**Kick-off: self-driving fogging robot for room disinfection**

Hospital cleaning teams fog wards and corridors at night with ready-diluted, water-based disinfectant. Today somebody in a mask pushes the fogger from room to room. We want a mobile robot that drives a mapped route, fogs as it goes and returns to its charger. We plan on 600 a year, at a unit cost of EUR 2,800, with no more than EUR 250,000 for all tools.

**Work**
- Carries 16 L and runs 3.5 h on a charge while driving and fogging.
- Fog adjustable by hand up to 2.5 L/h, droplets under 10 µm, leaving at least 1 m above the floor in a direction that staff can set.
- Drives at 1 m/s. With a full tank it climbs 5 degrees and crosses 10 mm door sills.
- Sees obstacles over at least 240 degrees, at about shin height.

**Size**
- Within 700 mm long, 450 mm wide and 1,400 mm high. Turns round inside an 800 mm circle.
- No more than 55 kg empty, so that two people can lift it.

**Use**
- Screen and emergency stop between 900 and 1,100 mm above the floor. The stop follows ISO 13850 and halts both drives and fog.
- Filling opening no higher than 900 mm. The tank comes off for cleaning. Nothing spills on a 5 degree slope.
- People will shove it: 130 N forward, 900 mm up, full tank, without damage or tipping.
- A technician changes the battery in five minutes with the robot standing on its wheels.

**Charger**
The dock exists: a post 60 mm wide and 350 mm high, with two contacts on its centreline, 224 and 256 mm above the floor, and an infrared beacon. It gives 42 V and 3 A. A full charge may take 10 h.

**Environment**
Indoors, 5 to 40 °C. The robot's own fog settles on it every night.

---

I start with weight, because drive, tipping and lifting all hang on it. My budget is 42 kg empty, but I estimate the pieces at about 46 kg. I work with 46, so 62 kg full.

**Turning in 800 mm, and keeping grip**

Two driven wheels steer by their difference in speed. With the axle near the rear, 200 mm behind the middle of a 540 by 360 mm body, the front corners sweep √(470² + 180²) = 503 mm, a circle of over a metre. So the axle goes in the middle, with a castor near each corner.

Six wheels on a stiff frame lose drive wherever the floor dips, so the drive wheels are sprung. On a 100 mm trailing arm pivoted at axle height, 10 N·m of motor torque would change the tyre's load by 10 / 0.1 = 100 N, nearly all of it. I let each wheel slide straight up and down on two 12 mm rods in linear bushings, 10 mm each way. A soft spring, squeezed by 53 mm at 1.7 N/mm, gives 90 N, and with the drive unit's own weight each tyre carries about 115 N.

On 5 degrees the full robot needs 62 × 9.81 × sin 5° = 53 N, plus about 12 N of rolling drag. That is 65 × 0.07 / 2 = 2.3 N·m a wheel. A gearless hub motor in a 140 mm wheel gives 4 N·m rated and 10 peak, and reaches 1 m/s at 136 rpm, so no gearbox is needed. At a friction of 0.6 the tyres hold 230 × 0.6 = 138 N. Stiffer springs would grip better but unload the front castors, which carry only about 60 N together when the robot is empty. Pulling away at 1 m/s² already takes 46 × 0.305 / 0.362 = 39 N of that.

The hub turns on a 6001 and a 6002 bearing. Its axle is hollow for the cables, and flats in a clamp take the torque. The motor leads hang in a loop for the slides' travel.

**Fog from still liquid**

Nozzles would need a compressor and pressure lines on board. Piezo discs at 1.7 MHz make droplets of about 3 µm by the capillary-wave formula. Six 20 mm discs at about 0.5 L/h each give 3 L/h, for 3 × 44 W of drivers and a 3 W fan: 135 W.

The discs want about 40 mm of liquid over them, however full the tank is. A pump with level control could do that. A float valve needs no power: the 46 g float on a 70 mm arm lifts the valve, on a 12 mm arm, with 0.45 × 70 / 12 = 2.6 N, against a spring of 1.6 N when open. The same spring shuts the tank when it is lifted off.

All six fountains rise inside a tube through the middle of the tank, so the fog goes straight up into a 70 mm pipe. A friction-held 45 degree elbow sets the direction. The tank sits on a foam gasket and makes the basin a closed vessel, so a 5 degree tilt should spill nothing. If the valve weeps, I estimate that the liquid of a full tank settles near 290 mm above the fogger's underside, just below the fan duct's mouth at 298 while the robot stands level. A flood switch reports it, and a tap at the rear drains the basin.

**Where the tool money goes**

Tank and basin need a valve seat, a central tube, a fan duct and sealing rims, all tight. Welding those from sheet 600 times a year invites leaks, so they are injection moulded: PP at 2.5 mm where liquid stands, ABS at 3 mm for the outer shells, with 1 degree of draft. A moulded base would add large tools to the same EUR 250,000. The base is therefore laser-cut, bent and welded steel without tools of its own, in four gauges: 1.21, 1.9, 3.04 and 6.35 mm. Since fog settles on it, chassis and body are powder coated. The drawer and tray inside are galvanised, and the screws in the mist are stainless.

A black chassis carries the wheels on a 3 mm floor plate, and a white body is lowered over it. The lidar looks out of a slot 51 mm high, whose back wall is swept back at 45 degrees on both sides. That leaves 270 degrees free, by about 2 mm at the wall's corners.

**Height without a tall body**

Screen and stop belong near 1 m, but the fogger ends at 755 mm. A frame of steel tube behind it carries the head, with both at about 986 mm. For the 130 N push at the crossbar, each 41 by 29 mm upright sees 130 × 549 / 2 = 35.7 N·m at its foot, or 16 MPa on 2,290 mm³. The joint at the foot matters more than the tube. Side plates tie each upright to the deck, and two M6 screws hold the foot bar to the chassis walls.

**Power and stopping**

The dock's 42 V suits ten lithium cells in series. A load of 200 W for 3.5 h asks 700 Wh. With eighty cells of 2.6 Ah the pack would hold 37 × 20.8 = 770 Wh, too little once a tenth is lost. Cells of 3.0 Ah make it 37 × 24 = 888 Wh in the same space. It lies at the far end of a drawer, its middle 34 mm forward of the axle, against the weight of frame and head.

The stop button has two contacts, and each opens its own relay in the supply to drives and fogger. Four more relays then short the motor phases, which brakes without power. A free-wheel switch at the rear opens the shorts so that staff can push the robot.

The loom runs between the chassis walls in push-mount ties, through bushed or trimmed edges. The head's leads go up a 20 mm conduit in the centre post.

**Putting it together**

The chassis is welded, coated and fitted with wheels and loom while it is open. Then come the body, the nose hatch from below, the electronics tray from the rear, and deck, frame and head. The fogger's housing is screwed down, the rear panel closes, and basin, tank and outlet follow. The battery goes in last: drawer, two screws, plug, door. Service of the lidar from below does need the robot on a stand.

**Check against the brief**

- Size: met. It is 614 mm long and 1,254 high. Width is 398 mm with castors swung fully out.
- Turning: met. The head's rear corners sweep √(344² + 98²) = 358 mm, a circle of 716.
- Mass: met on the 46 kg estimate, to be weighed.
- Liquid: met. 16 L stand about 180 mm deep in the tank.
- Running time: met when new, 888 / 200 = 4.4 h. When a fifth of the capacity is lost, 0.8 × 888 / 200 = 3.55 h is too close to call: fog and electronics take 135 + 37 = 172 W, which leaves 28 W for drives and losses. The load has to be measured; above 203 W the pack must grow or be changed sooner.
- Charging: 24 / 3 = 8 h at full current. Computer, lidar, router and head would draw 25 + 3 + 4 + 5 = 37 W, or 1 A of the 3, and make it 24 / 2 = 12 h, so the power board switches them off at the dock until the battery is full. The slow tail is to be tested.
- Fog rate and droplet size: to be tested. A dial on the fogger's front sets the rate.
- Outlet: met, about 1.2 m up and turned by hand.
- Speed and 5 degree climb: met by calculation.
- 10 mm sills: to be tested. From standstill the front castors need 1.06 × 150 = 159 N and the rear ones 1.06 × 230 = 244 N, but the tyres hold 138, so it must take the sill with a run-up. After a halt on a sill it must back off for a new one, which has to be tested too. Full and in reverse it may stall on a slippery floor; it reverses only to dock and to back off from a sill, but mustn't stick there either. If it does, larger castors or more weight on the drive wheels must cure that.
- View: met, 270 degrees, from a slot 280 to 331 mm up.
- Screen, stop and filling heights: met. Filling means lifting off the lid with its pipe.
- ISO 13850: to be assessed. I estimate that the full robot stops from 1 m/s in about 0.3 m.
- Spilling on 5 degrees: to be tested, and missed with a flooded basin. On a side slope its 290 mm rise by 106 × tan 5° = 9 mm at the fan duct's edge, past the mouth, so the duct must be taller.
- Tank removal: met; a flooded basin must be drained first.
- Push of 130 N: missed. The frame's tubes hold at 16 MPa, but its foot isn't shown: side plates, screws and clinch nuts have to be calculated for 71 N·m. And there is no margin against tipping. Full, the rear castors lift at about 103 N and it leans 3 degrees on its soft springs. Its mass centre is then 201 mm behind the front castors' contact, and it tips at 62 × 9.81 × 0.201 / 0.93 = 131 N. Empty, it tips at about 100 N. The front castors must move forward until it bears 130 N empty too: 10 mm add 46 × 9.81 × 0.01 / 0.93 = 4.9 N, so at least 62 mm. The floor plate has room for 16, so the nose must grow with them; their load, the length with a bumper and the turning circle have to be worked out.
- Battery change in five minutes: to be tested.
- Dock: met. The contacts stand 10 mm proud of the rear panel at the given heights.
- Environment: to be tested. The air slots in the rear panel let some fog in, so the boards need a protective coating, which isn't specified yet.
- Unit cost and tools: not costed; both must be, against EUR 2,800 and EUR 250,000, before release. The untooled steel base and gearless motors serve it.

Two more weak spots can't stay. There is no holding brake: unpowered it creeps down a ramp and must not be parked there. Each drive wheel needs a spring-applied brake for 53 × 0.07 / 2 = 1.9 N·m, with a hand release for pushing. Its place has to be worked out, as only 4 mm are free between hub and carrier. It also has no bumper and no stair sensor, so routes must keep away from stairs. It needs both, front and rear, wired into the stop; how early they must act has to be worked out from the 0.3 m it takes to halt.

The model that follows has neither the longer nose with its castors further forward nor the brakes, bumpers, stair sensors, taller fan duct and coated boards yet, and must not be released without them.

design.py (build123d, millimetres) builds the pieces and their assembly, and ends with product, the parts list, where each made piece names the folder of its shop programs. Its other words: bodies: what moves as one, the first standing still; joins: how the copies of a body hold; joints: a tree, each at 0 in the pose drawn; holds_by: the pair that keeps a setting, or hand, or load; lifts_off: kept on by its weight, or free to be pulled out; stops: copies that meet at the end of a range; followers: pushed along until they touch; rolls: how it runs on the floor; springs: their two ends; cables: drawn only; order: each copy with the way it comes from, and how far; show: about six seconds of the product at work; along: threaded on before the wire is fixed; in_place: wound, tied or threaded where it sits; carries: the load of its use; yearly: how many are made in a year; spec: the ratings, loads, sizes and flows of such a product; drives: what moves each axis; tools: tool points with their payload. Part 1 of 4:

FILE: design.py
"""Mobile fogging disinfection robot: a six-wheeled carrier with lidar, a 16 L ultrasonic fogger on its deck and a touch screen on a frame.
The front is toward -y; +x is the robot's left."""

import math
from functools import cache

from build123d import *


# Sheet gauges
SKIN, SHEET, PLATE, HEAVY = 1.21, 1.9, 3.04, 6.35
CLEAR = {3: 3.4, 4: 4.5, 5: 5.5, 6: 6.6, 10: 11}  # ISO 273 clearance holes
CLINCH = {3: 4.2, 4: 5.4, 5: 6.4, 6: 8.7}  # holes for self-clinching nuts
STANDOFF = {3: 4.2, 4: 7.1}  # holes for self-clinching standoffs
RIVET_NUT = {4: 6, 5: 7}  # holes for countersunk blind rivet nuts, whose heads are 2 wider
PILOT = {2.9: 2.3, 3.5: 2.8}  # holes for thread-forming screws
EDGE_BREAK = 0.3  # on cut edges that a hand meets: small pieces are tumbled, large and limp ones brushed; not drawn
BUSH_HOLE, GROMMET_HOLE, GLAND_THREAD = 25, 20, 20  # cable ways, each wide enough for its lead's plug


def both(*spots):
    """The spots and their mirror images across the robot's middle."""
    return [(s * p[0], *p[1:]) for p in spots for s in (1, -1)]


def grid(dx, dy, x=0, y=0):
    """The four corners of a rectangle of half sizes dx, dy about x, y."""
    return [(x + i * dx, y + j * dy) for j in (-1, 1) for i in (1, -1)]


def tan(degrees):
    return math.tan(math.radians(degrees))


def polar(r, degrees):
    return (r * math.cos(math.radians(degrees)), r * math.sin(math.radians(degrees)))


# Body
SIDE, FRONT, REAR = 180, -270, 270
Z_FLOOR, Z_NOSE, Z_TOP, SHELF_POST = 110, 280, 360, 28
Z_SHELF = Z_TOP - SKIN - SHELF_POST
NOSE_R = 25
INSIDE, BACK = SIDE - SKIN, REAR - SKIN
SLOT_FLAT, SLOT_APEX = 40, -165  # the slot's wall is swept back at 45 degrees for the lidar's 270 degree field
SLOT_END = SLOT_APEX + INSIDE - SLOT_FLAT
LIDAR_Y, LIDAR_HOLE, Z_LIDAR = -208, 62, 232
WINDOW_W, WINDOW_H, WINDOW_Z = 82, 28, 154
REAR_FLANGE = 22
REAR_SCREWS = both((169, 135), (169, 235), (169, 335))  # x, z
SHELF_SCREWS = both((168, -182))
BODY_SCREWS = grid(164, 140)
TOP_SCREW_X = 89
TOP_SCREWS = both((TOP_SCREW_X, -41), (TOP_SCREW_X, 219))

# Rear panel
CONTACT_Z, CONTACT_PITCH, BLOCK_T, BLOCK_SCREW = 240, 32, 6, 27
REAR_PORTS = {"switch": (30, 325, 22), "antenna": (-65, 325, 16), "usb": (-72, 288, 16), "jack": (41, 294, 8), "network": (58, 220, 22), "dock": (0, 296, 16)}  # x, z, thread
FREE_WHEEL_AT, FREE_WHEEL_DEEP, KEYWAY = (-66, 222), 48, (3.2, 13)  # the keyway of IEC 60947-5-1: wide, and high above the hole's middle
DOORWAY_HALF, DOORWAY_TOP, DOOR_HALF, DOOR_TOP, DOOR_SCREWS = 96, 197, 114, 204, both((107, 122), (107, 188))

# Deck
DECK_FRONT, DECK_POST = -168, 27
Z_DECK = Z_TOP - SKIN + DECK_POST + SHEET
DECK_SCREWS = [(0, -156), *both((160, -156), (160, 45), (160, 226))]
DECK_SLOTS = both((78, -149))
DECK_SIDE_HOLE = (90, 372)  # y, z, in the right flange

# Chassis
FLOOR_TOP = Z_FLOOR + PLATE
FLOOR_GAP, FLOOR_REAR = 2.5, 266
WALL_X, WALL_Y, WALL_HALF, WALL_FLANGE = 102, 89, 176, 24
Z_TRAY, TRAY_FRONT, TRAY_REAR, TRAY_FLANGE, TRAY_PLAY, TRAY_PIN, TRAY_PIN_HOLE = 266, -76, 232, 22, 2, 6, 6.5
TRAY_HALF, TRAY_SCREWS, TRAY_BUSH = WALL_X - SHEET - TRAY_PLAY, both((84, Z_TRAY - 13)), (31, 74)  # the screws' x and z
TRAY_PINS = [(-60, Z_TRAY - 13), (200, Z_TRAY - TRAY_FLANGE - TRAY_PIN / 2)]  # y, z
RIB_FRONT, RIB_HEIGHTS = -255, (25, 70)
TUNNEL_HALF, TUNNEL_FRONT, TUNNEL_REAR, TUNNEL_TAB, Z_TUNNEL = 68, -172, 212, 98, 196
TUNNEL_END = TUNNEL_REAR - 4  # of its roof, and of the drawer's sides
DRAWER_HALF, DRAWER_SIDE, DRAWER_EAR, DRAWER_LIP, DRAWER_SCREWS, DRAWER_PIN = 65.5, 30, 90, 28, both((82, 131)), (-162, 129)  # the screws' x and z, the pins' y and z
BATTERY, BATTERY_Y, PAD_T, PAD_SQUEEZED = (126, 236, 72), -34, 4, 3  # it lies at the drawer's far end, against the weight of frame and head
BATTERY_PAD, Z_BATTERY = (BATTERY[0] / 2 - 5, BATTERY[1] / 2 - 5, 8), FLOOR_TOP + SKIN + PAD_SQUEEZED
STRAP_HALF, STRAP_POST, STRAP_SCREWS = 28, 8, grid(20, BATTERY[1] / 2 + 12, y=BATTERY_Y)
PACK_LEAD_X, SOCKET_X, Z_SOCKET, SOCKET_NOSE, SOCKET_SCREW = 38, 86, 166, (5.25, 8.25), 12.5  # XT60E panel socket
DRIVER_Y, COMPUTER_Y, POWER_Y, ROUTER_Y, BRAKE_Y, GYRO_AT = 80, -18, 165, 170, -50, (-68, 70)
DRIVER_SCREWS, GYRO_SCREWS = grid(30, 56), [(0, -17), (0, 17)]
DRIVER_SOCKETS = {"phases": 14, "sensors": 46, "supply": -20, "control": -2}  # x; a pair of each of the first two at the front
COMPUTER_SCREWS, ROUTER_SCREWS = grid(69, 35), both((62, 0))
COMPUTER_SOCKETS = {"usb": -48, "gyroscope": -30, "control": -8, "can": 12, "network": 30, "supply": 48}  # x, all at the rear
ROUTER_SOCKETS, ROUTER_FRONT = {"4G": -50, "Wi-Fi": -42, "head": 4, "network": 20, "lidar": 43}, {"computer": 30, "supply": 46}  # x, at the rear and at the front
POWER_BOARD, POWER_SCREWS, BOARD_POST, BOARD_T = (170, 130), [*grid(79, 59), *both((79, 0)), (2, -59), (2, 59)], 8, 1.6
POWER_PLUGS = {"motors": (-48, 53), "fogger": (-20, 57), "jack": (35, 58), "contacts": (48, 58), "battery": (66, 53), "switch": (58, 27),
               "stop": (-68, -18), "brake": (-53, -18), "driver": (-39, -18), "dock": (-14, -18), "head": (10, -18), "router": (28, -18), "lidar": (46, -18), "distance": (64, -18),
               "flood": (-36, -58), **{plug: (COMPUTER_SOCKETS[socket], -58) for plug, socket in (("control", "control"), ("can", "can"), ("computer", "supply"))}}
BRAKE_BOARD, BRAKE_SCREWS = (130, 60), grid(60, 24)
BRAKE_PLUGS = {"motor": (42, 22), "driver": (DRIVER_SOCKETS["phases"], 22), "coils": (0, -25), "free wheel": (0, -3.6)}  # a pair of each of the first two
MOTOR_CABLE_HOLES = both((84.5, WALL_Y))
TIE_HOLE, TIE_BORE, TIE_HIGH = 6.5, 12, 9.1  # push-mount cable ties: the hole, the loop, and its middle off the sheet
TIE_X, Z_LOOM, Z_PACK_LEAD, Z_FOG_LEAD, Z_MOTOR_TIE = WALL_X - SHEET - TIE_HIGH, 230, 216, 334, 165
WALL_TIES = [*((1, y, Z_LOOM) for y in (-76, 35, 143)), (1, 211, Z_PACK_LEAD), *((-1, y, z) for y in (35, 143) for z in (Z_LOOM, Z_FOG_LEAD))]  # side, y, z
DRAWER_TIE = (PACK_LEAD_X, TUNNEL_REAR + 15)
LIDAR_LEG, LIDAR_SCREWS, LIDAR_FEET = 70, grid(22, 22), grid(82, 22, y=LIDAR_Y)
SENSOR_Y, SENSOR_SCREWS, SENSOR_FEET = -226, both((31, 0)), both((25, -212))
HATCH_SCREWS, HATCH_PINS = grid(86, 45, y=LIDAR_Y), both((60, LIDAR_Y - 45))

# Drive wheels
WHEEL_D, WHEEL_X, RIM_D = 140, 135, 120
CUP_MOUTH, CUP_FLOOR, CUP_FACE, CUP_BOSS = -22, 17, 23, 29  # along the axle, from the tyre's middle outward
RING_D, RING_Z = 108, (-16, 13)  # the magnets reach past the stack to the Hall sensors
RING_GRIP, WAVE_GAP = 0.02, 1  # on the bearings' outer rings, which turn under the load; room for the wave washer
STATOR_D, STATOR_BORE, STACK_Z, COIL_Z, SLOTS, POLES = 98, 62, (-9, 11), (-13, 15), 27, 30
COVER_T, COVER_BOSS, COVER_HUB, COVER_NOSE, ENCODER_W = 4, 42, -14, -30, 4
COVER_SCREWS = [polar(57, 30 + 60 * k) for k in range(6)]
AXLE_D, AXLE_AF, AXLE_END, AXLE_BORE, AXLE_SEAT, COLLAR_Z, LEAD_Z, LEAD_HOLE = 15, 13, -72, 8, 20, (-4, -2), -9, 7
HALL_R, HALL_SPAN, HALL_PITCH = (31, 49), 110, 360 / SLOTS * 3  # three slots are 240 electrical degrees
GUARD_X, GUARD_IN, GUARD_Y, GUARD_Z = 170, 110, 92, 40
GUARD_SCREWS = [(x, s * (GUARD_Y + 13)) for x in (130, 154) for s in (1, -1)]

# Suspension: each wheel slides straight up and down, so that its motor's torque neither loads nor unloads the tyre
SLIDE_X, Z_CARRIER, CARRIER_W, CARRIER_HALF = 85, 64, 31.75, 64  # 1 1/4 inch square bar
ROD_D, ROD_L, ROD_Y, ROD_GRIP, BUFFER_T = 12, 120, 50, 0.03, 4
BUSHING_D, BUSHING_L, BUSHING_PITCH, BUSHING_SEAT = 21, 57, 32, 1.9  # LMH12LUU
CLAMP_PITCH, CLAMP_THREAD, SPRING_SINK = 16, 20, 2
SPRING_D, SPRING_WIRE, SPRING_COILS, SPRING_FITTED, SPRING_FREE = 25, 2, 8, 62, 115  # 1.7 N/mm: 115 N on each tyre, and 98 at full droop
SPRING_Z = Z_CARRIER + CARRIER_W - SPRING_SINK
TOWER_TOP, TOWER_HALF = SPRING_Z + SPRING_FITTED + PLATE, 24
TRAVEL = (FLOOR_TOP + BUSHING_L + BUFFER_T - Z_CARRIER - ROD_L, Z_FLOOR - Z_CARRIER - CARRIER_W - BUFFER_T)
SPRINGS, RODS = both((SLIDE_X, 0)), [(s * SLIDE_X, y) for s in (1, -1) for y in (-ROD_Y, ROD_Y)]
BUSHING_SCREWS = [(x, y + s * BUSHING_PITCH / 2) for x, y in RODS for s in (-1, 1)]

# Castors
CASTOR_X, CASTOR_Y, CASTOR_D, CASTOR_W, TRAIL = 141, 207, 64, 33, 26
CASTOR_HOLES, CASTOR_PLATE = grid(28, 37), 3
CASTOR_DROP = Z_FLOOR - CASTOR_D / 2

# Frame
TUBE_W, TUBE_D, POST_W, TUBE_WALL, TUBE_R = 41.275, 28.575, 31.75, 1.9, 2.5  # stock tube, 1 5/8 and 1 1/4 by 1 1/8 inch
FRAME_Y, Z_FRAME, FRAME_R = REAR - TUBE_D / 2, 930, 30
DECK_REAR = REAR - TUBE_D - 0.4
GUSSET = [(166, 366, 2), (REAR, 366, 2), (REAR, 463, 2), (236, 463, 4), (166, 404, 4)]
GUSSET_DECK, GUSSET_FRAME = [(179, 376), (213, 376)], [(FRAME_Y, 378), (FRAME_Y, 447)]
HEAD_SCREWS, FRAME_CABLE, CONDUIT_OUT = both((35, 0), (85, 0)), 20, 6  # the conduit passes an RJ45 plug
FOOT_SCREWS, ACCESS_HOLE = both((TOP_SCREW_X, FRAME_Y)), 12

# Head, about the middle of the crossbar's top
HEAD_HALF, HEAD_H, HEAD_FRONT, HEAD_REAR, FACE_LEAN, NAPE_LEAN = 98, 110, -96, 90, 20, 30
HOOD_SCREWS = both((70, -82), (70, 75))
CAMERA_Y, CAMERA_D, CAMERA_H, CAMERA_FLOOR, CAMERA_SCREW, CAMERA_CABLE, GLASS_T = -16, 60, 50, 6, 20, 14, 2
BUTTON_X, STOP_X, SPEAKER_X = -65, 45, -45
SCREEN_UP, INTERFACE_Y, INTERFACE_SCREWS = 58.5, -43, grid(45, 24)
DISPLAY_HX, DISPLAY_HY, DISPLAY_PLAY, TAIL_HALF, TAIL_GAP = 82.5, 50, 0.3, 12, 3.5  # a 7 inch panel, 154 x 86 active, and its touch tail

# Fogger, about the middle of its underside
FOG_Y, FOG_FOOT = 45, 6
Z_FOG = Z_DECK + FOG_FOOT
FOG_HX, FOG_HY, FOG_SEAM, FOG_H, FOG_WALL = 180, 188, 139, 361, 3
DRAFT = 1  # the upright walls lean in from the seam
BEVEL_X, BEVEL_Y, BELLY_R, BROW_R, SEAM_GAP, LIP_H = 17, 24, 38, 30, 0.6, 5
INSIDE_R = 2  # where the walls meet inside, so that a knock finds no notch in the ABS
PANEL_W, PANEL_H, PANEL_Z, PANEL_BEVEL, RECESS, PANEL_T, BEZEL_T = 130, 90, 80, 2.5, 1.5, 2, 4
KNOB_D, KNOB_Z, KNOB_H, KNOB_HUB, KNOB_SEAT, DIAL_SWEEP, DIAL_TICKS, TICK_R = 50, 5.5, 16, 3, 8, 270, 7, (33, 39)
LEVEL_W, LEVEL_H, LEVEL_Z = 22, 124, 234
LID_HX, LID_HY, LID_R, LID_T, LID_DEEP = 140, 131, 15, 2.5, 7
GROOVE_PITCH, GROOVE_W, GROOVE_DEEP, LID_BORDER = 16, 1.6, 0.7, 7
COLLAR_HALF, COLLAR_R, COLLAR_TOP_D, COLLAR_H, COLLAR_SEAT, SPIGOT_D, SPIGOT_L = 56, 35, 85, 44, 11, 71.6, 60
PIPE_D, PIPE_WALL, PIPE_L = 70, 2, 412
SOCKET_D, SOCKET_L, ELBOW_R, ELBOW_ANGLE, ELBOW_RIBS = 75, 35, 35.5, 45, 8
SEAL_CORD, SEAL_GROOVE, SEAL_Z = 1.5, PIPE_D + 2.4, -26
FOG_FEET, FOG_PADS = grid(122, 114), [*both((128, 0)), (0, -150), (0, 150)]

# Inside the fogger
PP_WALL, BOSS_H = 2.5, 8
POSTS, GLAND_AT = grid(100, 128), (-64, -70)
WELL_HX, WELL_HY, WELL_R, WELL_Z = 126, 113, 25, 66
GASKET_T, GASKET_W, RIM_H = 5, 7, 3.6
TANK_Z = FOG_SEAM + RIM_H
TANK_HX, TANK_HY, TANK_R, TANK_TOP, BRIM_W = 158, 166, 55, 345, 4
BRIM_GASKET = (BRIM_W - 0.3, 0.2 - PP_WALL)  # its outer and inner edge, from the outside of the wall
MIST_FOOT, TUBE_TOP, TUBE_BORE = 92, 348, 72.4
TANK_EARS, TANK_FEET, TANK_FOOT = grid(150, 158), grid(116, 90), 22
TANK_RIB_AT, TANK_RIB_H, TANK_RIB_PLAY = 52, 10, 6  # the last from the outside of the basin's well
LID_LEDGE, LID_SKIRT, LID_SEAL_T, LID_SEAL_H = 7, 18, 3, 4
DISC_RING, DISC_SCREW, DISC_ANGLES = 32, 20, range(0, 360, 60)  # all six fountains rise in the mist tube
DISCS = [polar(DISC_RING, angle) for angle in DISC_ANGLES]
FAN_AT, FAN_SCREWS, FAN_T, DUCT_D, DUCT_TOP, HOOD_D = (-82, 54), grid(25, 25), 25, 56, 298, 82
LEVEL_SWITCH_AT, FLOOD_SWITCH_AT, DRY_LEVEL, FLOOD_LEVEL = (-88, -40), (88, 68), 24, 54  # the levels above the basin's floor
DRAIN_AT, DRAIN_BORE, NIPPLE_Z = (-75, -12), 7, 47
HOSE_D, HOSE_BORE, HOSE_BEND, HOSE_X, HOSE_Z, HOSE_END = 14, 10, 28, -125, 31, 215  # the last above the floor
TAP_HALF, TAP_H, TAP_PLUG_D, TAP_SPOUT = 8, 22, 12, 14
FLOAT_PIVOT, VALVE_ARM, FLOAT_ARM, FLOAT_DROP, FLOAT_D, FLOAT_H = (88, -70, TANK_Z - 20), 12, 70, 8, 60, 30
LEVER_HALF, LEVER_T, LEVER_PIN = 7, 3, 4
VALVE_AT, VALVE_LIFT = (FLOAT_PIVOT[0], FLOAT_PIVOT[1] - VALVE_ARM), VALVE_ARM * math.sin(math.radians(FLOAT_DROP))
STEM_D, STEM_FOOT_D, STEM_FOOT_T, PLUG_T = 4, 12, 1.5, 2.5
STRAINER_D, STRAINER_H = 20, 14
Z_STEM, Z_GUIDE, Z_SEAT = FLOAT_PIVOT[2] + LEVER_PIN / 2, TANK_Z - 8.5, TANK_Z + PP_WALL + 1  # with the valve shut
Z_KEEPER = Z_STEM + STEM_FOOT_T + VALVE_LIFT
VALVE_SPRING_D, VALVE_WIRE, VALVE_COILS, VALVE_FITTED, VALVE_FREE = 5.2, 0.4, 7, Z_GUIDE - Z_KEEPER, 12  # 1.2 N shut, 1.6 open; the dry float lifts with 2.7
MODULES, MODULE_SCREW, FLOOR_BOSS = [(x, 0) for x in (-20, 34, 88)], 38, 8
CONTROL_BOARD, CONTROL_Y, CONTROL_SCREWS = (110, 56), -116, grid(50, 23)
CONTROL_PLUGS = {"supply": (-42, 6), "fan": (-33, 21), "level": (-19, 21), "dial": (-30, -21), "module 1": (-2, 21), "module 2": (16, 21), "module 3": (34, 21)}

GUARD_NUTS = both(*GUARD_SCREWS)
TUNNEL_POSTS = [*((x, DRIVER_Y + y) for x, y in DRIVER_SCREWS), *((x, BRAKE_Y + y) for x, y in BRAKE_SCREWS)]
COMPUTER_NUTS = [*((x, COMPUTER_Y + y) for x, y in COMPUTER_SCREWS), *((GYRO_AT[0] + x, GYRO_AT[1] + y) for x, y in GYRO_SCREWS)]
ROUTER_NUTS = [(x, ROUTER_Y + y) for x, y in ROUTER_SCREWS]
CASTORS = grid(CASTOR_X, CASTOR_Y)
CASTOR_SCREWS = [(cx + x, cy + y) for cx, cy in CASTORS for x, y in CASTOR_HOLES]
GLAND_XY = (GLAND_AT[0], FOG_Y + GLAND_AT[1])


# Features that many pieces share

CUT = Mode.SUBTRACT
ACROSS = Plane(origin=(0, 0, 0), x_dir=(1, 0, 0), z_dir=(0, -1, 0))  # x, z, seen from the front


def outline(corners, plane=Plane.XY):
    """A sketch through corners (u, v) or (u, v, radius)."""
    if sum(a[0] * b[1] - a[1] * b[0] for a, b in zip(corners, corners[1:] + corners[:1])) < 0:
        corners = corners[::-1]
    with BuildSketch(plane) as sketch:
        Polygon(*[c[:2] for c in corners], align=None)
        for u, v, radius in [c for c in corners if len(c) > 2]:
            fillet(sketch.vertices().sort_by_distance((u, v, 0))[0], radius)
    return sketch.sketch


def folded(path, t, plane=Plane.XY):
    """The section of a sheet t thick that lies to the left of path. A corner's inside radius is t, or its third number."""
    ways = [(Vector(b[:2]) - Vector(a[:2])).normalized() for a, b in zip(path, path[1:])]
    near, far = [], []
    for k, corner in enumerate(path):
        before, after = ways[max(k - 1, 0)], ways[min(k, len(ways) - 1)]
        shift = Vector(-before.Y - after.Y, before.X + after.X) * (t / (1 + before.dot(after)))
        turn, r = before.cross(after).Z, corner[2] if len(corner) > 2 else t
        radii = [()] * 2 if abs(turn) < 1e-9 else [(r + t,), (r,)] if turn > 0 else [(r,), (r + t,)]
        near.append((*corner[:2], *radii[0]))
        far.append((corner[0] + shift.X, corner[1] + shift.Y, *radii[1]))
    return outline(near + far[::-1], plane)


def rounded(hx, hy, r, plane=Plane.XY, spots=((0, 0),)):
    """Rectangles of half sizes hx, hy with round corners; slots if r is the smaller of them."""
    with BuildSketch(plane) as sketch:
        with Locations(*spots):
            if r == min(hx, hy):
                SlotOverall(2 * max(hx, hy), 2 * r, rotation=0 if hx > hy else 90)
            else:
                RectangleRounded(2 * hx, 2 * hy, r)
    return sketch.sketch


def circles(d, plane=Plane.XY, spots=((0, 0),)):
    with BuildSketch(plane) as sketch:
        with Locations(*spots):
            Circle(d / 2)
    return sketch.sketch


def block(x0, x1, y0, y1, z0, z1, mode=Mode.ADD):
    with Locations(((x0 + x1) / 2, (y0 + y1) / 2, (z0 + z1) / 2)):
        Box(abs(x1 - x0), abs(y1 - y0), abs(z1 - z0), mode=mode)


def rods(d, z0, z1, spots=((0, 0),), plane=Plane.XY, mode=Mode.ADD):
    extrude(circles(d, plane.offset(z0), spots), amount=z1 - z0, mode=mode)


def holes(d, z0, z1, spots=((0, 0),), plane=Plane.XY):
    rods(d, z0, z1, spots, plane, CUT)


def cones(d0, d1, z0, z1, spots=((0, 0),), mode=Mode.ADD):
    """Drafted bosses or cored holes, d0 across at z0 and d1 at z1."""
    with Locations(*[(x, y, (z0 + z1) / 2) for x, y in spots]):
        Cone(d0 / 2, d1 / 2, z1 - z0, mode=mode)


def tub(hx, hy, r, z0, z1, draft, mode=Mode.ADD):
    """A round-cornered block of half sizes hx, hy at z0 that grows by the draft angle toward z1."""
    grow = abs(z1 - z0) * tan(draft)
    loft([rounded(hx, hy, r, Plane.XY.offset(z0)), rounded(hx + grow, hy + grow, r + grow, Plane.XY.offset(z1))], ruled=True, mode=mode)


def turned(profile, mode=Mode.ADD):
    """A body of revolution about z from corners (radius, z)."""
    revolve(outline(profile, Plane.XZ), Axis.Z, mode=mode)


def bent(corners, radius):
    """The points and directions at which the straights of a line through corners meet its bends."""
    points = [Vector(c) for c in corners]
    ways = [(b - a).normalized() for a, b in zip(points, points[1:])]
    run = [(points[0], ways[0])]
    for corner, before, after in zip(points[1:], ways, ways[1:]):
        reach = radius * tan(before.get_angle(after) / 2)
        run += [(corner - before * reach, before), (corner + after * reach, after)] if reach > 0.01 else [(corner, after)]
    return run + [(points[-1], ways[-1])]


def hexagon(across_flats, z0, z1, mode=Mode.ADD):
    extrude(outline([polar(across_flats / math.sqrt(3), 60 * k) for k in range(6)], Plane.XY.offset(z0)), amount=z1 - z0, mode=mode)


# Chassis: a black weldment under the white body

def make_floor_plate():
    half, front, r = SIDE - FLOOR_GAP, FRONT + FLOOR_GAP, NOSE_R - FLOOR_GAP
    with BuildPart() as part:
        extrude(outline([(-half, front, r), (half, front, r), (half, FLOOR_REAR, 3), (-half, FLOOR_REAR, 3)]), amount=PLATE)
        extrude(rounded(30, WHEEL_D / 2, 6, spots=both((WHEEL_X - 1, 0))), amount=PLATE, mode=CUT)
        extrude(rounded(4, 20, 4, spots=[(x, 238) for x in range(-80, 81, 16)]), amount=PLATE, mode=CUT)  # cooling air comes in here
        holes(SPRING_D + 5, 0, PLATE, SPRINGS)
        holes(ROD_D + 2, 0, PLATE, RODS)
        holes(BUSH_HOLE, 0, PLATE, MOTOR_CABLE_HOLES)
        holes(CLINCH[6], 0, PLATE, CASTOR_SCREWS)
        holes(CLEAR[5], 0, PLATE, BODY_SCREWS)
        extrude(rounded(93, 34.5, 4, spots=[(0, LIDAR_Y - 0.5)]), amount=PLATE, mode=CUT)  # for lidar and distance sensor
        holes(TRAY_PIN + 0.2, 0, PLATE, HATCH_PINS)
        holes(CLINCH[4], 0, PLATE, HATCH_SCREWS + BUSHING_SCREWS)
        holes(CLINCH[5], 0, PLATE, GUARD_NUTS)
    return part.part


def make_floor_rib():
    """Carries a chassis wall on to the front castor. Lies flat; its x and y are the robot's y and the height over the floor plate."""
    rear = WALL_Y - WALL_HALF
    with BuildPart() as part:
        extrude(outline([(RIB_FRONT, 0), (rear, 0), (rear, RIB_HEIGHTS[1]), (RIB_FRONT, RIB_HEIGHTS[0], 8)]), amount=SHEET)
    return part.part


def make_nose_hatch():
    """Lidar and distance sensor stand on it, and come out with it from below. Two pins bring it back to its place."""
    with BuildPart() as part:
        extrude(rounded(100, 54, 8, spots=[(0, LIDAR_Y)]), amount=PLATE)
        holes(CLEAR[4], 0, PLATE, HATCH_SCREWS)
        holes(TRAY_PIN_HOLE, 0, PLATE, HATCH_PINS)
        holes(CLINCH[4], 0, PLATE, LIDAR_FEET + SENSOR_FEET)
    return part.part


def make_chassis_wall():
    """Stands on the floor plate, outer face at x = 0, flange toward -x."""
    high = Z_TOP - SKIN - FLOOR_TOP
    side = Plane.YZ.offset(-SHEET)
    with BuildPart() as part:
        extrude(folded([(0, 0), (0, high), (-WALL_FLANGE, high)], SHEET, ACROSS), amount=WALL_HALF, both=True)
        extrude(rounded(42, 30, 12, side, [(y, 192) for y in (-108, 0, 108)]), amount=SHEET, mode=CUT)
        extrude(rounded(28, 26, 10, side, both((122, 58))), amount=SHEET, mode=CUT)
        holes(TRAY_PIN_HOLE, 0, SHEET, both(*((y - WALL_Y, z - FLOOR_TOP) for y, z in TRAY_PINS)), side)  # at both ends, so that one piece serves both sides
        holes(TIE_HOLE, 0, SHEET, [(0, Z_MOTOR_TIE - FLOOR_TOP), *sorted({(s * (y - WALL_Y), z - FLOOR_TOP) for s, y, z in WALL_TIES})], side)
        holes(CLINCH[4], high - SHEET, high, [(x - WALL_X, y - WALL_Y) for x, y in TOP_SCREWS if x > 0])
        holes(CLINCH[6], high - SHEET, high, [(TOP_SCREW_X - WALL_X, s * (FRAME_Y - WALL_Y)) for s in (1, -1)])
    return part.part


def make_spring_tower():
    high, half = TOWER_TOP - FLOOR_TOP, TOWER_HALF
    with BuildPart() as part:
        extrude(folded([(half, 0), (half, high), (-half, high), (-half, 0)], PLATE, Plane.YZ), amount=13, both=True)
        holes(CLEAR[10], high - PLATE, high)
    return part.part


def make_wheel_guard():
    """Outer face at x = 0, tabs against the floor plate at z = 0."""
    deep, low = GUARD_IN - GUARD_X, GUARD_Z - Z_FLOOR
    with BuildPart() as part:
        extrude(folded([(deep, -GUARD_Y), (0, -GUARD_Y), (0, GUARD_Y), (deep, GUARD_Y)], SHEET, Plane.XY.offset(low)), amount=-low - 6)
        tab = extrude(folded([(GUARD_Y + 22, 0), (GUARD_Y - SHEET, 0), (GUARD_Y - SHEET, -6)], SHEET, Plane.YZ.offset(deep + 11)), amount=-deep - 18)
        mirror(tab, Plane.XZ)
        for s in (1, -1):  # heels take a kick to the floor plate
            block(deep, deep + 9, s * GUARD_Y, s * (GUARD_Y - SHEET), -6, 0)
        holes(CLEAR[5], -SHEET, 0, [(x - GUARD_X, y) for x, y in GUARD_SCREWS])
    return part.part


def hat(half, high, foot):
    return [(half + foot, SHEET), (half, SHEET), (half, high), (-half, high), (-half, SHEET), (-half - foot, SHEET)]


def pin_slot(mouth, y, z):
    """A flared slot from a drawer's leading edge, which takes a pilot pin at y, z."""
    r = TRAY_PIN / 2
    return outline([(mouth, z + r + 2), (mouth + 8, z + r), (y + 6, z + r), (y + 6, z - r - 0.6), (mouth + 8, z - r - 0.6), (mouth, z - r - 3)], Plane.YZ)


def make_battery_tunnel():
    """Welded on the floor plate. It guides the battery's drawer and carries driver and brake board; its tabs take the drawer's screws and the battery's socket."""
    half, high, rear = TUNNEL_HALF, Z_TUNNEL - FLOOR_TOP, ACROSS.offset(-TUNNEL_REAR)
    socket = Z_SOCKET - FLOOR_TOP
    with BuildPart() as part:
        extrude(folded([(half, 0), (half, high), (-half, high), (-half, 0)], SKIN, ACROSS.offset(-TUNNEL_END)), amount=TUNNEL_END - TUNNEL_FRONT)
        tab = extrude(folded([(half, TUNNEL_END), (half, TUNNEL_REAR - SKIN), (TUNNEL_TAB, TUNNEL_REAR - SKIN)], SKIN), amount=high - 2 * SKIN - 0.7)
        mirror(tab, Plane.YZ)
        extrude(rounded(40, 22, 10, Plane.YZ, [(y, high / 2) for y in (-100, 0, 100)]), amount=half, both=True, mode=CUT)
        holes(TRAY_PIN_HOLE, -half, half, [(DRAWER_PIN[0], DRAWER_PIN[1] - FLOOR_TOP)], Plane.YZ)
        holes(STANDOFF[3], high - SKIN, high, TUNNEL_POSTS)
        holes(CLINCH[4], 0, SKIN, [(x, z - FLOOR_TOP) for x, z in DRAWER_SCREWS], rear)
        holes(CLEAR[3], 0, SKIN, [(SOCKET_X, socket + s * SOCKET_SCREW) for s in (1, -1)], rear)
        extrude(rounded(*(v + 0.25 for v in SOCKET_NOSE), 1, rear, [(SOCKET_X, socket)]), amount=SKIN, mode=CUT)
    return part.part


def make_battery_drawer():
    """Slides on the floor plate, and is drawn out of the standing robot by the lip at its rear. Two pins hold its far end down, and its ears are screwed to the tunnel."""
    half, face, lip = DRAWER_HALF, TUNNEL_REAR + SKIN, Z_SOCKET - TIE_HIGH - SKIN - FLOOR_TOP
    with BuildPart() as part:
        extrude(folded([(-half, DRAWER_SIDE), (-half, 0), (half, 0), (half, DRAWER_SIDE)], SKIN, ACROSS.offset(-TUNNEL_END)), amount=TUNNEL_END - TUNNEL_FRONT)
        extrude(folded([(TUNNEL_END, 0), (face, 0), (face, lip), (TUNNEL_REAR + DRAWER_LIP, lip)], SKIN, Plane.YZ), amount=half - 2 * SKIN - 0.7, both=True)
        extrude(rounded(DRAWER_EAR, 12, 3, ACROSS.offset(-face), [(0, DRAWER_SCREWS[0][1] - FLOOR_TOP)]), amount=SKIN)
        extrude(pin_slot(TUNNEL_FRONT, DRAWER_PIN[0], DRAWER_PIN[1] - FLOOR_TOP), amount=half, both=True, mode=CUT)
        extrude(rounded(45, 36, 10, spots=[(0, 152)]), amount=SKIN, mode=CUT)
        holes(STANDOFF[4], 0, SKIN, STRAP_SCREWS)
        holes(CLEAR[5], -face, -TUNNEL_REAR, [(x, z - FLOOR_TOP) for x, z in DRAWER_SCREWS], ACROSS)
        holes(TIE_HOLE, lip, lip + SKIN, [DRAWER_TIE])
    return part.part


def make_battery_strap():
    """One at each end of the battery presses it on its pad; the foot stands on two standoffs."""
    half, high = BATTERY[1] / 2 + 0.5 + SHEET, Z_BATTERY + BATTERY[2] + SHEET - FLOOR_TOP - STRAP_POST
    with BuildPart() as part:
        extrude(folded([*hat(half, high, 16.5)[:3], (half - 34, high)], SHEET, Plane.YZ), amount=STRAP_HALF, both=True)
        holes(CLEAR[4], 0, SHEET, [(x, y - BATTERY_Y) for x, y in STRAP_SCREWS if y > BATTERY_Y])
    return part.part


def make_battery_pad():
    with BuildPart() as part:
        extrude(rounded(*BATTERY_PAD), amount=PAD_T)
    return part.part


def make_electronics_tray():
    """A drawer, top face at z = 0. Its flanges slide in over the rear pins, their flared slots take the front pins, and their tabs are screwed to the rear panel."""
    half, low = TRAY_HALF, -TRAY_FLANGE
    with BuildPart() as part:
        extrude(folded([(half, low), (half, 0), (-half, 0), (-half, low)], SHEET, ACROSS.offset(-TRAY_REAR)), amount=TRAY_REAR - TRAY_FRONT)
        tab = extrude(folded([(half, TRAY_REAR), (half, BACK), (half - 22, BACK)], SHEET, Plane.XY.offset(low)), amount=TRAY_FLANGE - 2 * SHEET - 0.7)
        mirror(tab, Plane.YZ)
        holes(CLINCH[3], -SHEET, 0, COMPUTER_NUTS + ROUTER_NUTS)
        holes(STANDOFF[3], -SHEET, 0, [(x, POWER_Y + y) for x, y in POWER_SCREWS])
        holes(CLINCH[4], -BACK, SHEET - BACK, [(u, v - Z_TRAY) for u, v in TRAY_SCREWS], ACROSS)
        holes(BUSH_HOLE, -SHEET, 0, [TRAY_BUSH])
        extrude(pin_slot(TRAY_FRONT, TRAY_PINS[0][0], TRAY_PINS[0][1] - Z_TRAY), amount=half, both=True, mode=CUT)
    return part.part


def make_lidar_bracket():
    high = Z_LIDAR - Z_FLOOR
    with BuildPart() as part:
        extrude(folded(hat(LIDAR_LEG, high, 20), SHEET, ACROSS), amount=32, both=True)
        holes(CLEAR[4], 0, SHEET, [(x, y - LIDAR_Y) for x, y in LIDAR_FEET])
        holes(CLEAR[3], high - SHEET, high, LIDAR_SCREWS)
    return part.part


def make_sensor_bracket():
    high = WINDOW_Z - Z_FLOOR
    with BuildPart() as part:
        extrude(folded([(0, high + 12), (0, 0), (23, 0)], SHEET, Plane.YZ), amount=38, both=True)
        holes(CLEAR[4], 0, SHEET, [(x, y - SENSOR_Y) for x, y in SENSOR_FEET])
        holes(CLINCH[3], -SHEET, 0, [(x, high) for x, _ in SENSOR_SCREWS], ACROSS)
    return part.part


# Suspension

AXLE_GROOVE = (AXLE_D + 0.1, WHEEL_D / 2 + AXLE_AF / 2 - Z_CARRIER)  # wide, deep


def make_wheel_carrier():
    """Its underside at z = 0. The hub motor's axle is clamped in its groove, and the spring stands over the axle."""
    half, (wide, deep) = CARRIER_W / 2, AXLE_GROOVE
    with BuildPart() as part:
        block(-half, half, -CARRIER_HALF, CARRIER_HALF, 0, CARRIER_W)
        block(-half, half, -wide / 2, wide / 2, 0, deep, CUT)
        screws = [(0, s * CLAMP_PITCH) for s in (-1, 1)]
        holes(6, 0, CLAMP_THREAD, screws)
        holes(5, 0, CLAMP_THREAD + 3, screws)
        holes(SPRING_D + 1, CARRIER_W - SPRING_SINK, CARRIER_W)
        bores = [(0, s * ROD_Y) for s in (-1, 1)]
        holes(ROD_D - ROD_GRIP, 0, CARRIER_W, bores)
        cones(ROD_D - 1, ROD_D + 0.8, CARRIER_W - 0.9, CARRIER_W, bores, CUT)
    return part.part


def make_axle_clamp():
    with BuildPart() as part:
        extrude(rounded(15, CLAMP_PITCH + 10, 4), amount=HEAVY)
        holes(CLEAR[6], 0, HEAVY, [(0, s * CLAMP_PITCH) for s in (-1, 1)])
    return part.part


def make_suspension_spring():
    with BuildPart() as part:
        rods(SPRING_D, 0, SPRING_FITTED)
        holes(SPRING_D - 2 * SPRING_WIRE, 0, SPRING_FITTED)
    return part.part


# Hub motor: z runs outward along the axle from the tyre's middle

def axle_steps():
    """From the outer end inward: seat of the 6001 bearing, its shoulder, the carrier's seat, the collar, the 6002's shoulder and seat."""
    r, seat, end = AXLE_D / 2, AXLE_SEAT / 2 + 0.02, CUP_FLOOR + 8
    return [(5.5, end), (6, end - 0.5), (6, CUP_FLOOR - WAVE_GAP), (8.25, CUP_FLOOR - WAVE_GAP), (8.25, CUP_FLOOR - 2), (seat - 0.5, CUP_FLOOR - 2), (seat, CUP_FLOOR - 3), (seat, COLLAR_Z[1]),
            (12, COLLAR_Z[1]), (12, COLLAR_Z[0]), (9.5, COLLAR_Z[0]), (9.5, COVER_HUB), (r, COVER_HUB), (r, AXLE_END + 1), (r - 0.6, AXLE_END)]


AXLE_FLATS = (SLIDE_X - WHEEL_X - CARRIER_W / 2 - 0.1, SLIDE_X - WHEEL_X + CARRIER_W / 2 + 0.1)


def make_motor_axle():
    """Hollow for the motor's cable"""
    steps, bore = axle_steps(), AXLE_BORE / 2
    with BuildPart() as part:
        turned([(0, steps[0][1]), *steps, (bore, AXLE_END), (bore, LEAD_Z + 4), (0, LEAD_Z + 4 + bore / tan(59))])
        for s in (1, -1):
            block(s * AXLE_AF / 2, s * AXLE_D, -AXLE_D, AXLE_D, *AXLE_FLATS, CUT)
        holes(LEAD_HOLE, -AXLE_SEAT, 0, [(0, LEAD_Z)], ACROSS)
    return part.part


def carrier_outside():
    r = STATOR_BORE / 2 - 0.02
    return [(r - 0.5, STACK_Z[0]), (r, STACK_Z[0] + 0.5), (r, STACK_Z[1]), (r + 1.5, STACK_Z[1]), (r + 1.5, STACK_Z[1] + 2)]


def carrier_inside():
    r = AXLE_SEAT / 2
    return [(25, STACK_Z[0]), (25, COLLAR_Z[1], 0.2), (r + 0.5, COLLAR_Z[1]), (r, COLLAR_Z[1] + 0.5), (r, STACK_Z[1] + 2)]


def make_stator_carrier():
    """Pressed on the axle's straight knurl, 0.04 tight"""
    with BuildPart() as part:
        turned(carrier_outside() + carrier_inside()[::-1])
    return part.part


def cup_outside():
    r = RIM_D / 2
    return [(0, CUP_BOSS), (20, CUP_BOSS), (24, CUP_FACE), (r - 1, CUP_FACE), (r, CUP_FACE - 1), (r, CUP_MOUTH + 0.5), (r - 0.5, CUP_MOUTH)]


def cup_inside():
    """Seat of the magnet ring, then that of the 6001 bearing (28 N7) with a relief behind its inner ring."""
    r, seat = RING_D / 2, (28 - RING_GRIP) / 2
    return [(r + 0.4, CUP_MOUTH), (r, CUP_MOUTH + 0.4), (r, RING_Z[1]), (r - 2, RING_Z[1]), (r - 2, CUP_FLOOR), (14.5, CUP_FLOOR), (seat, CUP_FLOOR + 0.5),
            (seat, CUP_FLOOR + 8), (11, CUP_FLOOR + 8), (11, CUP_FLOOR + 9), (0, CUP_FLOOR + 9)]


def make_rotor_cup():
    with BuildPart() as part:
        turned(cup_outside() + cup_inside())
        holes(3, CUP_MOUTH, CUP_MOUTH + 9, COVER_SCREWS)
        holes(2.5, CUP_MOUTH, CUP_MOUTH + 11, COVER_SCREWS)
    return part.part


def cover_outside():
    """The encoder ring's seat and shoulder, then the inner face, which stays 2.5 off the Hall board's plug, and the spigot."""
    r, spigot, boss, face, shoulder = RIM_D / 2, RING_D / 2 - 0.03, COVER_BOSS / 2, CUP_MOUTH - COVER_T, COVER_HUB - ENCODER_W
    return [(boss - 0.5, COVER_HUB), (boss, COVER_HUB - 0.5), (boss, shoulder), (boss + 2, shoulder), (boss + 2, CUP_MOUTH + 2), (spigot - 0.4, CUP_MOUTH + 2),
            (spigot, CUP_MOUTH + 1.6), (spigot, CUP_MOUTH), (r, CUP_MOUTH), (r, face), (boss + 3, face), (boss - 1, COVER_NOSE)]


def cover_inside():
    """Seat of the 6002 bearing (32 N7), then that of the 15 x 24 lip seal."""
    seat = (32 - RING_GRIP) / 2
    return [(16.5, COVER_HUB), (seat, COVER_HUB - 0.5), (seat, COVER_HUB - 9), (12, COVER_HUB - 9), (12, COVER_NOSE)]


def make_motor_cover():
    """Closes the cup on the inboard side"""
    with BuildPart() as part:
        turned(cover_outside() + cover_inside()[::-1])
        holes(CLEAR[3], CUP_MOUTH - COVER_T, CUP_MOUTH, COVER_SCREWS)
    return part.part


def make_tyre():
    with BuildPart() as part:
        turned([(RIM_D / 2 + 0.02, CUP_MOUTH), (WHEEL_D / 2, CUP_MOUTH, 6), (WHEEL_D / 2, CUP_FACE - 1, 6), (RIM_D / 2 + 0.02, CUP_FACE - 1)])
    return part.part


def make_hall_board():
    """Lies on the coil ends, its three sensors three slots apart under the magnets' ends"""
    with BuildPart() as part:
        rods(2 * HALL_R[1], 0, BOARD_T)
        holes(2 * HALL_R[0], 0, BOARD_T)
        extrude(outline([(0, 0), *(polar(80, 90 + k * HALL_SPAN / 2) for k in (-1, 0, 1))]), amount=BOARD_T, mode=Mode.INTERSECT)
    return part.part


# Body: a white weldment that is lowered over the chassis

def make_body_shell():
    """Both sides and the nose in one blank, from the body's lower edge up."""
    nose, shelf, top = Z_NOSE - Z_FLOOR, Z_SHELF - Z_FLOOR, Z_TOP - Z_FLOOR
    lip, r = SIDE - REAR_FLANGE, NOSE_R - SKIN
    with BuildPart() as part:
        extrude(folded([(-lip, BACK), (-SIDE, BACK), (-SIDE, FRONT, r), (SIDE, FRONT, r), (SIDE, BACK), (lip, BACK)], SKIN), amount=top)
        block(-SIDE, SIDE, FRONT, SLOT_END, nose, top, CUT)
        for s in (1, -1):
            block(s * INSIDE, s * SIDE, FRONT, SLOT_END, shelf, top)
        extrude(rounded(WINDOW_W / 2, WINDOW_H / 2, 2, ACROSS.offset(-FRONT), [(0, WINDOW_Z - Z_FLOOR)]), amount=-SKIN, mode=CUT)
        holes(CLINCH[4], -BACK, SKIN - BACK, [(x, z - Z_FLOOR) for x, z in REAR_SCREWS], ACROSS)
    return part.part


def slot_edge():
    """The swept back wall of the lidar slot, from right to left."""
    return [(-INSIDE, SLOT_END), (-SLOT_FLAT, SLOT_APEX), (SLOT_FLAT, SLOT_APEX), (INSIDE, SLOT_END)]


def slot_plate(*nose_radius):
    a, b, c, d = slot_edge()
    return outline([(-INSIDE, FRONT + SKIN, *nose_radius), (INSIDE, FRONT + SKIN, *nose_radius), d, (*c, 2 * SKIN), (*b, 2 * SKIN), a])


def make_nose_top():
    with BuildPart() as part:
        extrude(slot_plate(NOSE_R - SKIN), amount=SKIN)
        holes(LIDAR_HOLE, 0, SKIN, [(0, LIDAR_Y)])
    return part.part


def make_shelf_soffit():
    with BuildPart() as part:
        extrude(slot_plate(), amount=SKIN)
        holes(STANDOFF[3], 0, SKIN, SHELF_SCREWS)
    return part.part


def make_slot_wall():
    with BuildPart() as part:
        extrude(folded(slot_edge(), SKIN), amount=Z_SHELF - Z_NOSE + 2 * SKIN)
    return part.part

def make_body_top():
    """Top face at z = 0; the front flange is the shelf's edge."""
    lip = SIDE - REAR_FLANGE - 1
    with BuildPart() as part:
        extrude(folded([(BACK, -14), (BACK, 0), (FRONT, 0), (FRONT, Z_SHELF - Z_TOP)], SKIN, Plane.YZ), amount=INSIDE, both=True)
        for s in (1, -1):
            block(s * lip, s * SIDE, BACK - 3.2, REAR, -14, 0, CUT)
        extrude(rounded(FRAME_CABLE / 2 + 0.5, FRAME_CABLE + 0.5, FRAME_CABLE / 2 + 0.5, spots=[(0, FRAME_Y + FRAME_CABLE / 2)]), amount=-14, mode=CUT)  # for the conduit, under the foot bar
        holes(GROMMET_HOLE, -SKIN, 0, [GLAND_XY])
        holes(CLEAR[6], -SKIN, 0, FOOT_SCREWS)
        holes(STANDOFF[4], -SKIN, 0, DECK_SCREWS)
        holes(CLEAR[4], -SKIN, 0, TOP_SCREWS)
        holes(CLEAR[3], -SKIN, 0, SHELF_SCREWS)
    return part.part


def make_body_bracket():
    """Spot welded inside the shell at x = 0, and screwed to the floor plate"""
    with BuildPart() as part:
        extrude(folded([(-25, 0), (0, 0), (0, 30)], SHEET, ACROSS), amount=14, both=True)
        holes(CLINCH[5], 0, SHEET, [(BODY_SCREWS[0][0] - INSIDE, 0)])
    return part.part


def make_nose_window():
    with BuildPart() as part:
        extrude(rounded(WINDOW_W / 2 + 8, WINDOW_H / 2 + 8, 3), amount=GLASS_T)
    return part.part


def make_rear_panel():
    """Lies flat, x to the left and y up from the floor"""
    with BuildPart() as part:
        extrude(rounded(SIDE, (Z_TOP - Z_FLOOR) / 2, 1.5, spots=[(0, (Z_TOP + Z_FLOOR) / 2)]), amount=SKIN)
        holes(CLEAR[4], 0, SKIN, REAR_SCREWS)
        holes(CLEAR[5], 0, SKIN, TRAY_SCREWS)
        for x, z, thread in REAR_PORTS.values():
            holes(thread + 0.3, 0, SKIN, [(x, z)])
        extrude(rounded(12, CONTACT_PITCH / 2 + 12, 12, spots=[(0, CONTACT_Z)]), amount=SKIN, mode=CUT)
        holes(CLINCH[4], 0, SKIN, both((BLOCK_SCREW, CONTACT_Z)) + DOOR_SCREWS)
        extrude(rounded(DOORWAY_HALF, DOORWAY_TOP, 5), amount=SKIN, mode=CUT)
        holes(22.3, 0, SKIN, [FREE_WHEEL_AT])
        extrude(rounded(KEYWAY[0] / 2, KEYWAY[1] / 2, 0.5, spots=shifted([FREE_WHEEL_AT], KEYWAY[1] / 2)), amount=SKIN, mode=CUT)
        extrude(rounded(24, 2, 2, spots=both(*((124, z) for z in range(270, 335, 8)))), amount=SKIN, mode=CUT)
    return part.part


def make_battery_door():
    """Lies flat like the rear panel, and covers the drawer and its plug"""
    with BuildPart() as part:
        extrude(rounded(DOOR_HALF, (DOOR_TOP - Z_FLOOR) / 2, 3, spots=[(0, (DOOR_TOP + Z_FLOOR) / 2)]), amount=SKIN)
        holes(CLEAR[4], 0, SKIN, DOOR_SCREWS)
    return part.part


def make_contact_block():
    """Insulates the two charging contacts"""
    with BuildPart() as part:
        extrude(rounded(BLOCK_SCREW + 9, CONTACT_PITCH, 8), amount=BLOCK_T)
        holes(CLEAR[5], 0, BLOCK_T, [(0, s * CONTACT_PITCH / 2) for s in (1, -1)])
        holes(CLEAR[4], 0, BLOCK_T, both((BLOCK_SCREW, 0)))
    return part.part


def contact_profile():
    return [(2, -16), (2.5, -15.5), (2.5, 0), (12, 0), (12, 3), (11, 4)]


def make_charging_contact():
    """A button with an M5 stud for its ring terminal"""
    with BuildPart() as part:
        turned([(0, -16), *contact_profile(), (0, 4)])
    return part.part


def make_deck():
    """A pan, top face at z = 0, whose flanges stand on the body."""
    low, bend = Z_TOP - Z_DECK, 2 * SHEET
    with BuildPart() as part:
        extrude(folded([(SIDE, low), (SIDE, 0), (-SIDE, 0), (-SIDE, low)], SHEET, ACROSS.offset(bend + 0.5 - DECK_REAR)), amount=DECK_REAR - DECK_FRONT - 2 * bend - 1)
        extrude(folded([(DECK_REAR, low), (DECK_REAR, 0), (DECK_FRONT, 0), (DECK_FRONT, low)], SHEET, Plane.YZ), amount=SIDE - bend - 0.5, both=True)
        for s in (1, -1):  # the flanges close the corners below their bends
            block(s * SIDE, s * (SIDE - SHEET), DECK_FRONT, DECK_REAR, low, -bend - 1)
        for y in (DECK_FRONT, DECK_REAR - SHEET):
            block(SHEET + 0.4 - SIDE, SIDE - SHEET - 0.4, y, y + SHEET, low, -bend - 1)
        holes(CLEAR[4], -SHEET, 0, DECK_SCREWS)
        holes(CLINCH[4], -SHEET, 0, [(x, FOG_Y + y) for x, y in FOG_FEET])
        holes(GLAND_THREAD + 0.3, -SHEET, 0, [GLAND_XY])
        extrude(rounded(46, 2, 2, spots=DECK_SLOTS), amount=-SHEET, mode=CUT)
        holes(CLINCH[5], -SIDE, SIDE, [(y, z - Z_DECK) for y, z in GUSSET_DECK], Plane.YZ)
        holes(10, -SIDE, SHEET - SIDE, [(DECK_SIDE_HOLE[0], DECK_SIDE_HOLE[1] - Z_DECK)], Plane.YZ)
    return part.part


# Frame: welded from rectangular tube

UPRIGHT_L, FOOT_BAR_L = Z_FRAME - TUBE_W - Z_TOP, 2 * (SIDE - TUBE_W)
POST_L = UPRIGHT_L - TUBE_W


def tube(w, h, plane, length):
    extrude(rounded(w / 2, h / 2, TUBE_R, plane), amount=length)
    extrude(rounded(w / 2 - TUBE_WALL, h / 2 - TUBE_WALL, TUBE_R - TUBE_WALL, plane), amount=length, mode=CUT)


def rivet_nut_seats(thread, plane, spots):
    with Locations(plane):
        with Locations(*spots):
            CounterSinkHole(RIVET_NUT[thread] / 2, RIVET_NUT[thread] / 2 + 1, TUBE_WALL + 1, 90)


def make_frame_upright():
    with BuildPart() as part:
        tube(TUBE_W, TUBE_D, Plane.XY, UPRIGHT_L)
        rivet_nut_seats(5, Plane.YZ.offset(TUBE_W / 2), [(0, z - Z_TOP) for _, z in GUSSET_FRAME])
    return part.part


def make_centre_post():
    """Carries the head's cables."""
    with BuildPart() as part:
        tube(POST_W, TUBE_D, Plane.XY, POST_L)
    return part.part


def make_foot_bar():
    """Ties the uprights together behind the fogger. Its lower wall is screwed to the chassis walls, so that a push on the frame doesn't lift it"""
    screws = [(x, y - FRAME_Y) for x, y in FOOT_SCREWS]
    with BuildPart() as part:
        tube(TUBE_D, TUBE_W, Plane.YZ.offset(-FOOT_BAR_L / 2), FOOT_BAR_L)
        holes(FRAME_CABLE, -TUBE_W, TUBE_W)
        holes(CLEAR[6], -TUBE_W, 0, screws)
        holes(ACCESS_HOLE, 0, TUBE_W, screws)
    return part.part


def crossbar_end():
    """What the corner cap leaves of the crossbar's left end, from below to above."""
    x, z, start = SIDE - PLATE, TUBE_W / 2, SIDE - TUBE_W
    return [(x, -z), (x, z - PLATE, FRAME_R - PLATE), (start, z - PLATE), (start, z)]


def make_crossbar():
    end = crossbar_end()
    with BuildPart() as part:
        tube(TUBE_D, TUBE_W, Plane.YZ.offset(-SIDE), 2 * SIDE)
        extrude(outline(end + [(-c[0], *c[1:]) for c in end[::-1]], ACROSS), amount=TUBE_D, both=True, mode=Mode.INTERSECT)
        holes(FRAME_CABLE, -TUBE_W, TUBE_W)
        rivet_nut_seats(4, Plane.XY.offset(TUBE_W / 2), HEAD_SCREWS)
    return part.part


def make_corner_cap():
    """Rolled strip that closes the crossbar's round end; the origin is the frame's sharp corner."""
    with BuildPart() as part:
        extrude(folded([(0, -TUBE_W), (0, 0, FRAME_R - PLATE), (-TUBE_W, 0)], PLATE, ACROSS), amount=TUBE_D / 2, both=True)
    return part.part


def make_side_plate():
    """Lies flat; its x and y are the robot's y and z from its lower rear corner."""
    y0, z0 = GUSSET[1][:2]
    with BuildPart() as part:
        extrude(outline([(y - y0, z - z0, r) for y, z, r in GUSSET]), amount=SHEET)
        holes(CLEAR[5], 0, SHEET, [(y - y0, z - z0) for y, z in GUSSET_DECK + GUSSET_FRAME])
    return part.part


# Head

BROW_Y, CROWN_Y = HEAD_FRONT + (HEAD_H - SKIN) * tan(FACE_LEAN), HEAD_REAR - (HEAD_H - SKIN) * tan(NAPE_LEAN)
FACE = Location((0, HEAD_FRONT, SKIN), (90 - FACE_LEAN, 0, 0)) * Pos(0, SCREEN_UP)  # z points out of the sloping front
NAPE = Location((0, HEAD_REAR, SKIN), (NAPE_LEAN - 90, 0, 0)) * Pos(0, -64)  # z points out of the sloping back


def make_head_hood():
    lip = HEAD_HALF - 6
    with BuildPart() as part:
        path = [(HEAD_REAR - 24, SKIN), (HEAD_REAR, SKIN), (CROWN_Y, HEAD_H, 3), (BROW_Y, HEAD_H, 3), (HEAD_FRONT, SKIN), (HEAD_FRONT + 22, SKIN)]
        extrude(folded(path, SKIN, Plane.YZ), amount=HEAD_HALF, both=True)
        for s in (1, -1):  # the lips pass between the cheeks
            extrude(outline([(s * lip, 4.5 - SCREEN_UP), (s * HEAD_HALF, 4.5 - SCREEN_UP), (s * HEAD_HALF, -70), (s * lip, -70)], Plane(FACE).offset(1)), amount=-30, mode=CUT)
            extrude(outline([(s * lip, 59), (s * HEAD_HALF, 59), (s * HEAD_HALF, 80), (s * lip, 80)], Plane(NAPE).offset(1)), amount=-30, mode=CUT)
            block(s * lip, s * HEAD_HALF, HEAD_FRONT + 5, HEAD_REAR - 6, 0, 3, CUT)
        extrude(rounded(DISPLAY_HX + DISPLAY_PLAY, DISPLAY_HY + DISPLAY_PLAY, 0.6, Plane(FACE)), amount=-SKIN, mode=CUT)  # locates the display; the glass is bonded on its rim
        extrude(rounded(TAIL_GAP, TAIL_HALF, 1.5, Plane(FACE), [(DISPLAY_HX, 0)]), amount=-SKIN, mode=CUT)  # for the touch tail
        holes(22.3, -SKIN, 0, [(STOP_X, 0)], Plane(NAPE))
        holes(3, -SKIN, 0, [(SPEAKER_X + x, y) for x, y in [(0, 0), *(polar(6, 60 * k) for k in range(6)), *(polar(12, 30 * k) for k in range(12))]], Plane(NAPE))
        holes(16.3, HEAD_H - SKIN, HEAD_H, [(BUTTON_X, CAMERA_Y)])
        holes(CAMERA_CABLE, HEAD_H - SKIN, HEAD_H, [(0, CAMERA_Y)])
        holes(CLEAR[3], HEAD_H - SKIN, HEAD_H, both((CAMERA_SCREW, CAMERA_Y)))
        holes(CLINCH[3], SKIN, 2 * SKIN, HOOD_SCREWS)
    return part.part


def make_head_base():
    """The head's floor with both cheeks."""
    half, top, foot = HEAD_HALF - 1, HEAD_H - SKIN - 0.5, 2 * SKIN + 1.5
    front, rear = HEAD_FRONT + 3, HEAD_REAR - 3.8
    with BuildPart() as part:
        extrude(folded([(-half, top), (-half, 0), (half, 0), (half, top)], SKIN, ACROSS.offset(-rear)), amount=rear - front)
        cheek = [(front, 0), (rear, 0), (rear, foot), (rear - (top - foot) * tan(NAPE_LEAN), top, 3), (front + (top - foot) * tan(FACE_LEAN), top, 3), (front, foot)]
        extrude(outline(cheek, Plane.YZ), amount=half, both=True, mode=Mode.INTERSECT)
        holes(FRAME_CABLE + 1, 0, SKIN)
        holes(CLEAR[4], 0, SKIN, HEAD_SCREWS)
        holes(CLEAR[3], 0, SKIN, HOOD_SCREWS)
        holes(STANDOFF[3], 0, SKIN, [(x, INTERFACE_Y + y) for x, y in INTERFACE_SCREWS])
    return part.part


def make_head_clamp():
    """Holds the head's thin floor flat on the crossbar, out to the cheek"""
    spots = [(x, y) for x, y in HEAD_SCREWS if x > 0]
    with BuildPart() as part:
        extrude(rounded(33, 12, 3, spots=[((spots[0][0] + spots[1][0]) / 2, 0)]), amount=PLATE)
        holes(CLEAR[4], 0, PLATE, spots)
    return part.part


def camera_outside():
    r = CAMERA_D / 2
    return [(r - 0.5, CAMERA_H), (r, CAMERA_H - 0.5), (r, 0)]


def camera_inside():
    r = CAMERA_D / 2
    return [(r - 1.5, CAMERA_H), (r - 1.5, CAMERA_H - GLASS_T), (r - 3.5, CAMERA_H - GLASS_T), (r - 3.5, CAMERA_FLOOR), (CAMERA_CABLE / 2, CAMERA_FLOOR), (CAMERA_CABLE / 2, 0)]


CAMERA_TAPS = [polar(CAMERA_SCREW, 90 * k) for k in range(4)]


def make_camera_housing():
    with BuildPart() as part:
        turned(camera_outside() + camera_inside()[::-1])
        holes(3, 0, CAMERA_FLOOR, CAMERA_TAPS)
    return part.part


def make_camera_window():
    with BuildPart() as part:
        rods(CAMERA_D - 3.6, 0, GLASS_T)
    return part.part


def circuit_board(size, screws, pegs=()):
    with BuildPart() as part:
        extrude(rounded(size[0] / 2, size[1] / 2, 3), amount=BOARD_T)
        holes(3.2, 0, BOARD_T, screws)
        if pegs:
            holes(3, 0, BOARD_T, pegs)
    return part.part


def make_power_board():
    """Fuses, stop relays, a switched precharge, fogger switch, a diode for each charging inlet, the 12 V converter with a switch for its outputs, and the controller that watches them"""
    x, y = POWER_PLUGS["switch"]
    return circuit_board(POWER_BOARD, POWER_SCREWS, pegs=[(x + 3, y - 6.2), (x + 3, y + 6.2)])  # of the Mega-Fit header


def make_brake_board():
    """Four changeover relays. When they drop, each motor is parted from the driver and its phases are shorted through the free-wheel switch"""
    return circuit_board(BRAKE_BOARD, BRAKE_SCREWS)


def make_fogger_board():
    """Sets the atomisers' output from the dial, runs the fan and cuts out when dry"""
    return circuit_board(CONTROL_BOARD, CONTROL_SCREWS)


# Fogger

PANEL = Location((0, -FOG_HY, FOG_SEAM), (90 + DRAFT, 0, 0)) * Pos(0, PANEL_Z - FOG_SEAM)  # z points out of the housing's drafted front
GAUGE = Location((0, -FOG_HY, FOG_SEAM), (90 - DRAFT, 0, 0)) * Pos(0, LEVEL_Z - FOG_SEAM)  # and out of the tank shell's


def drafted(half, z, way):
    """Half size at height z of a wall that is widest at the seam; way is 1 above the seam and -1 below."""
    return half - way * (z - FOG_SEAM) * tan(DRAFT)
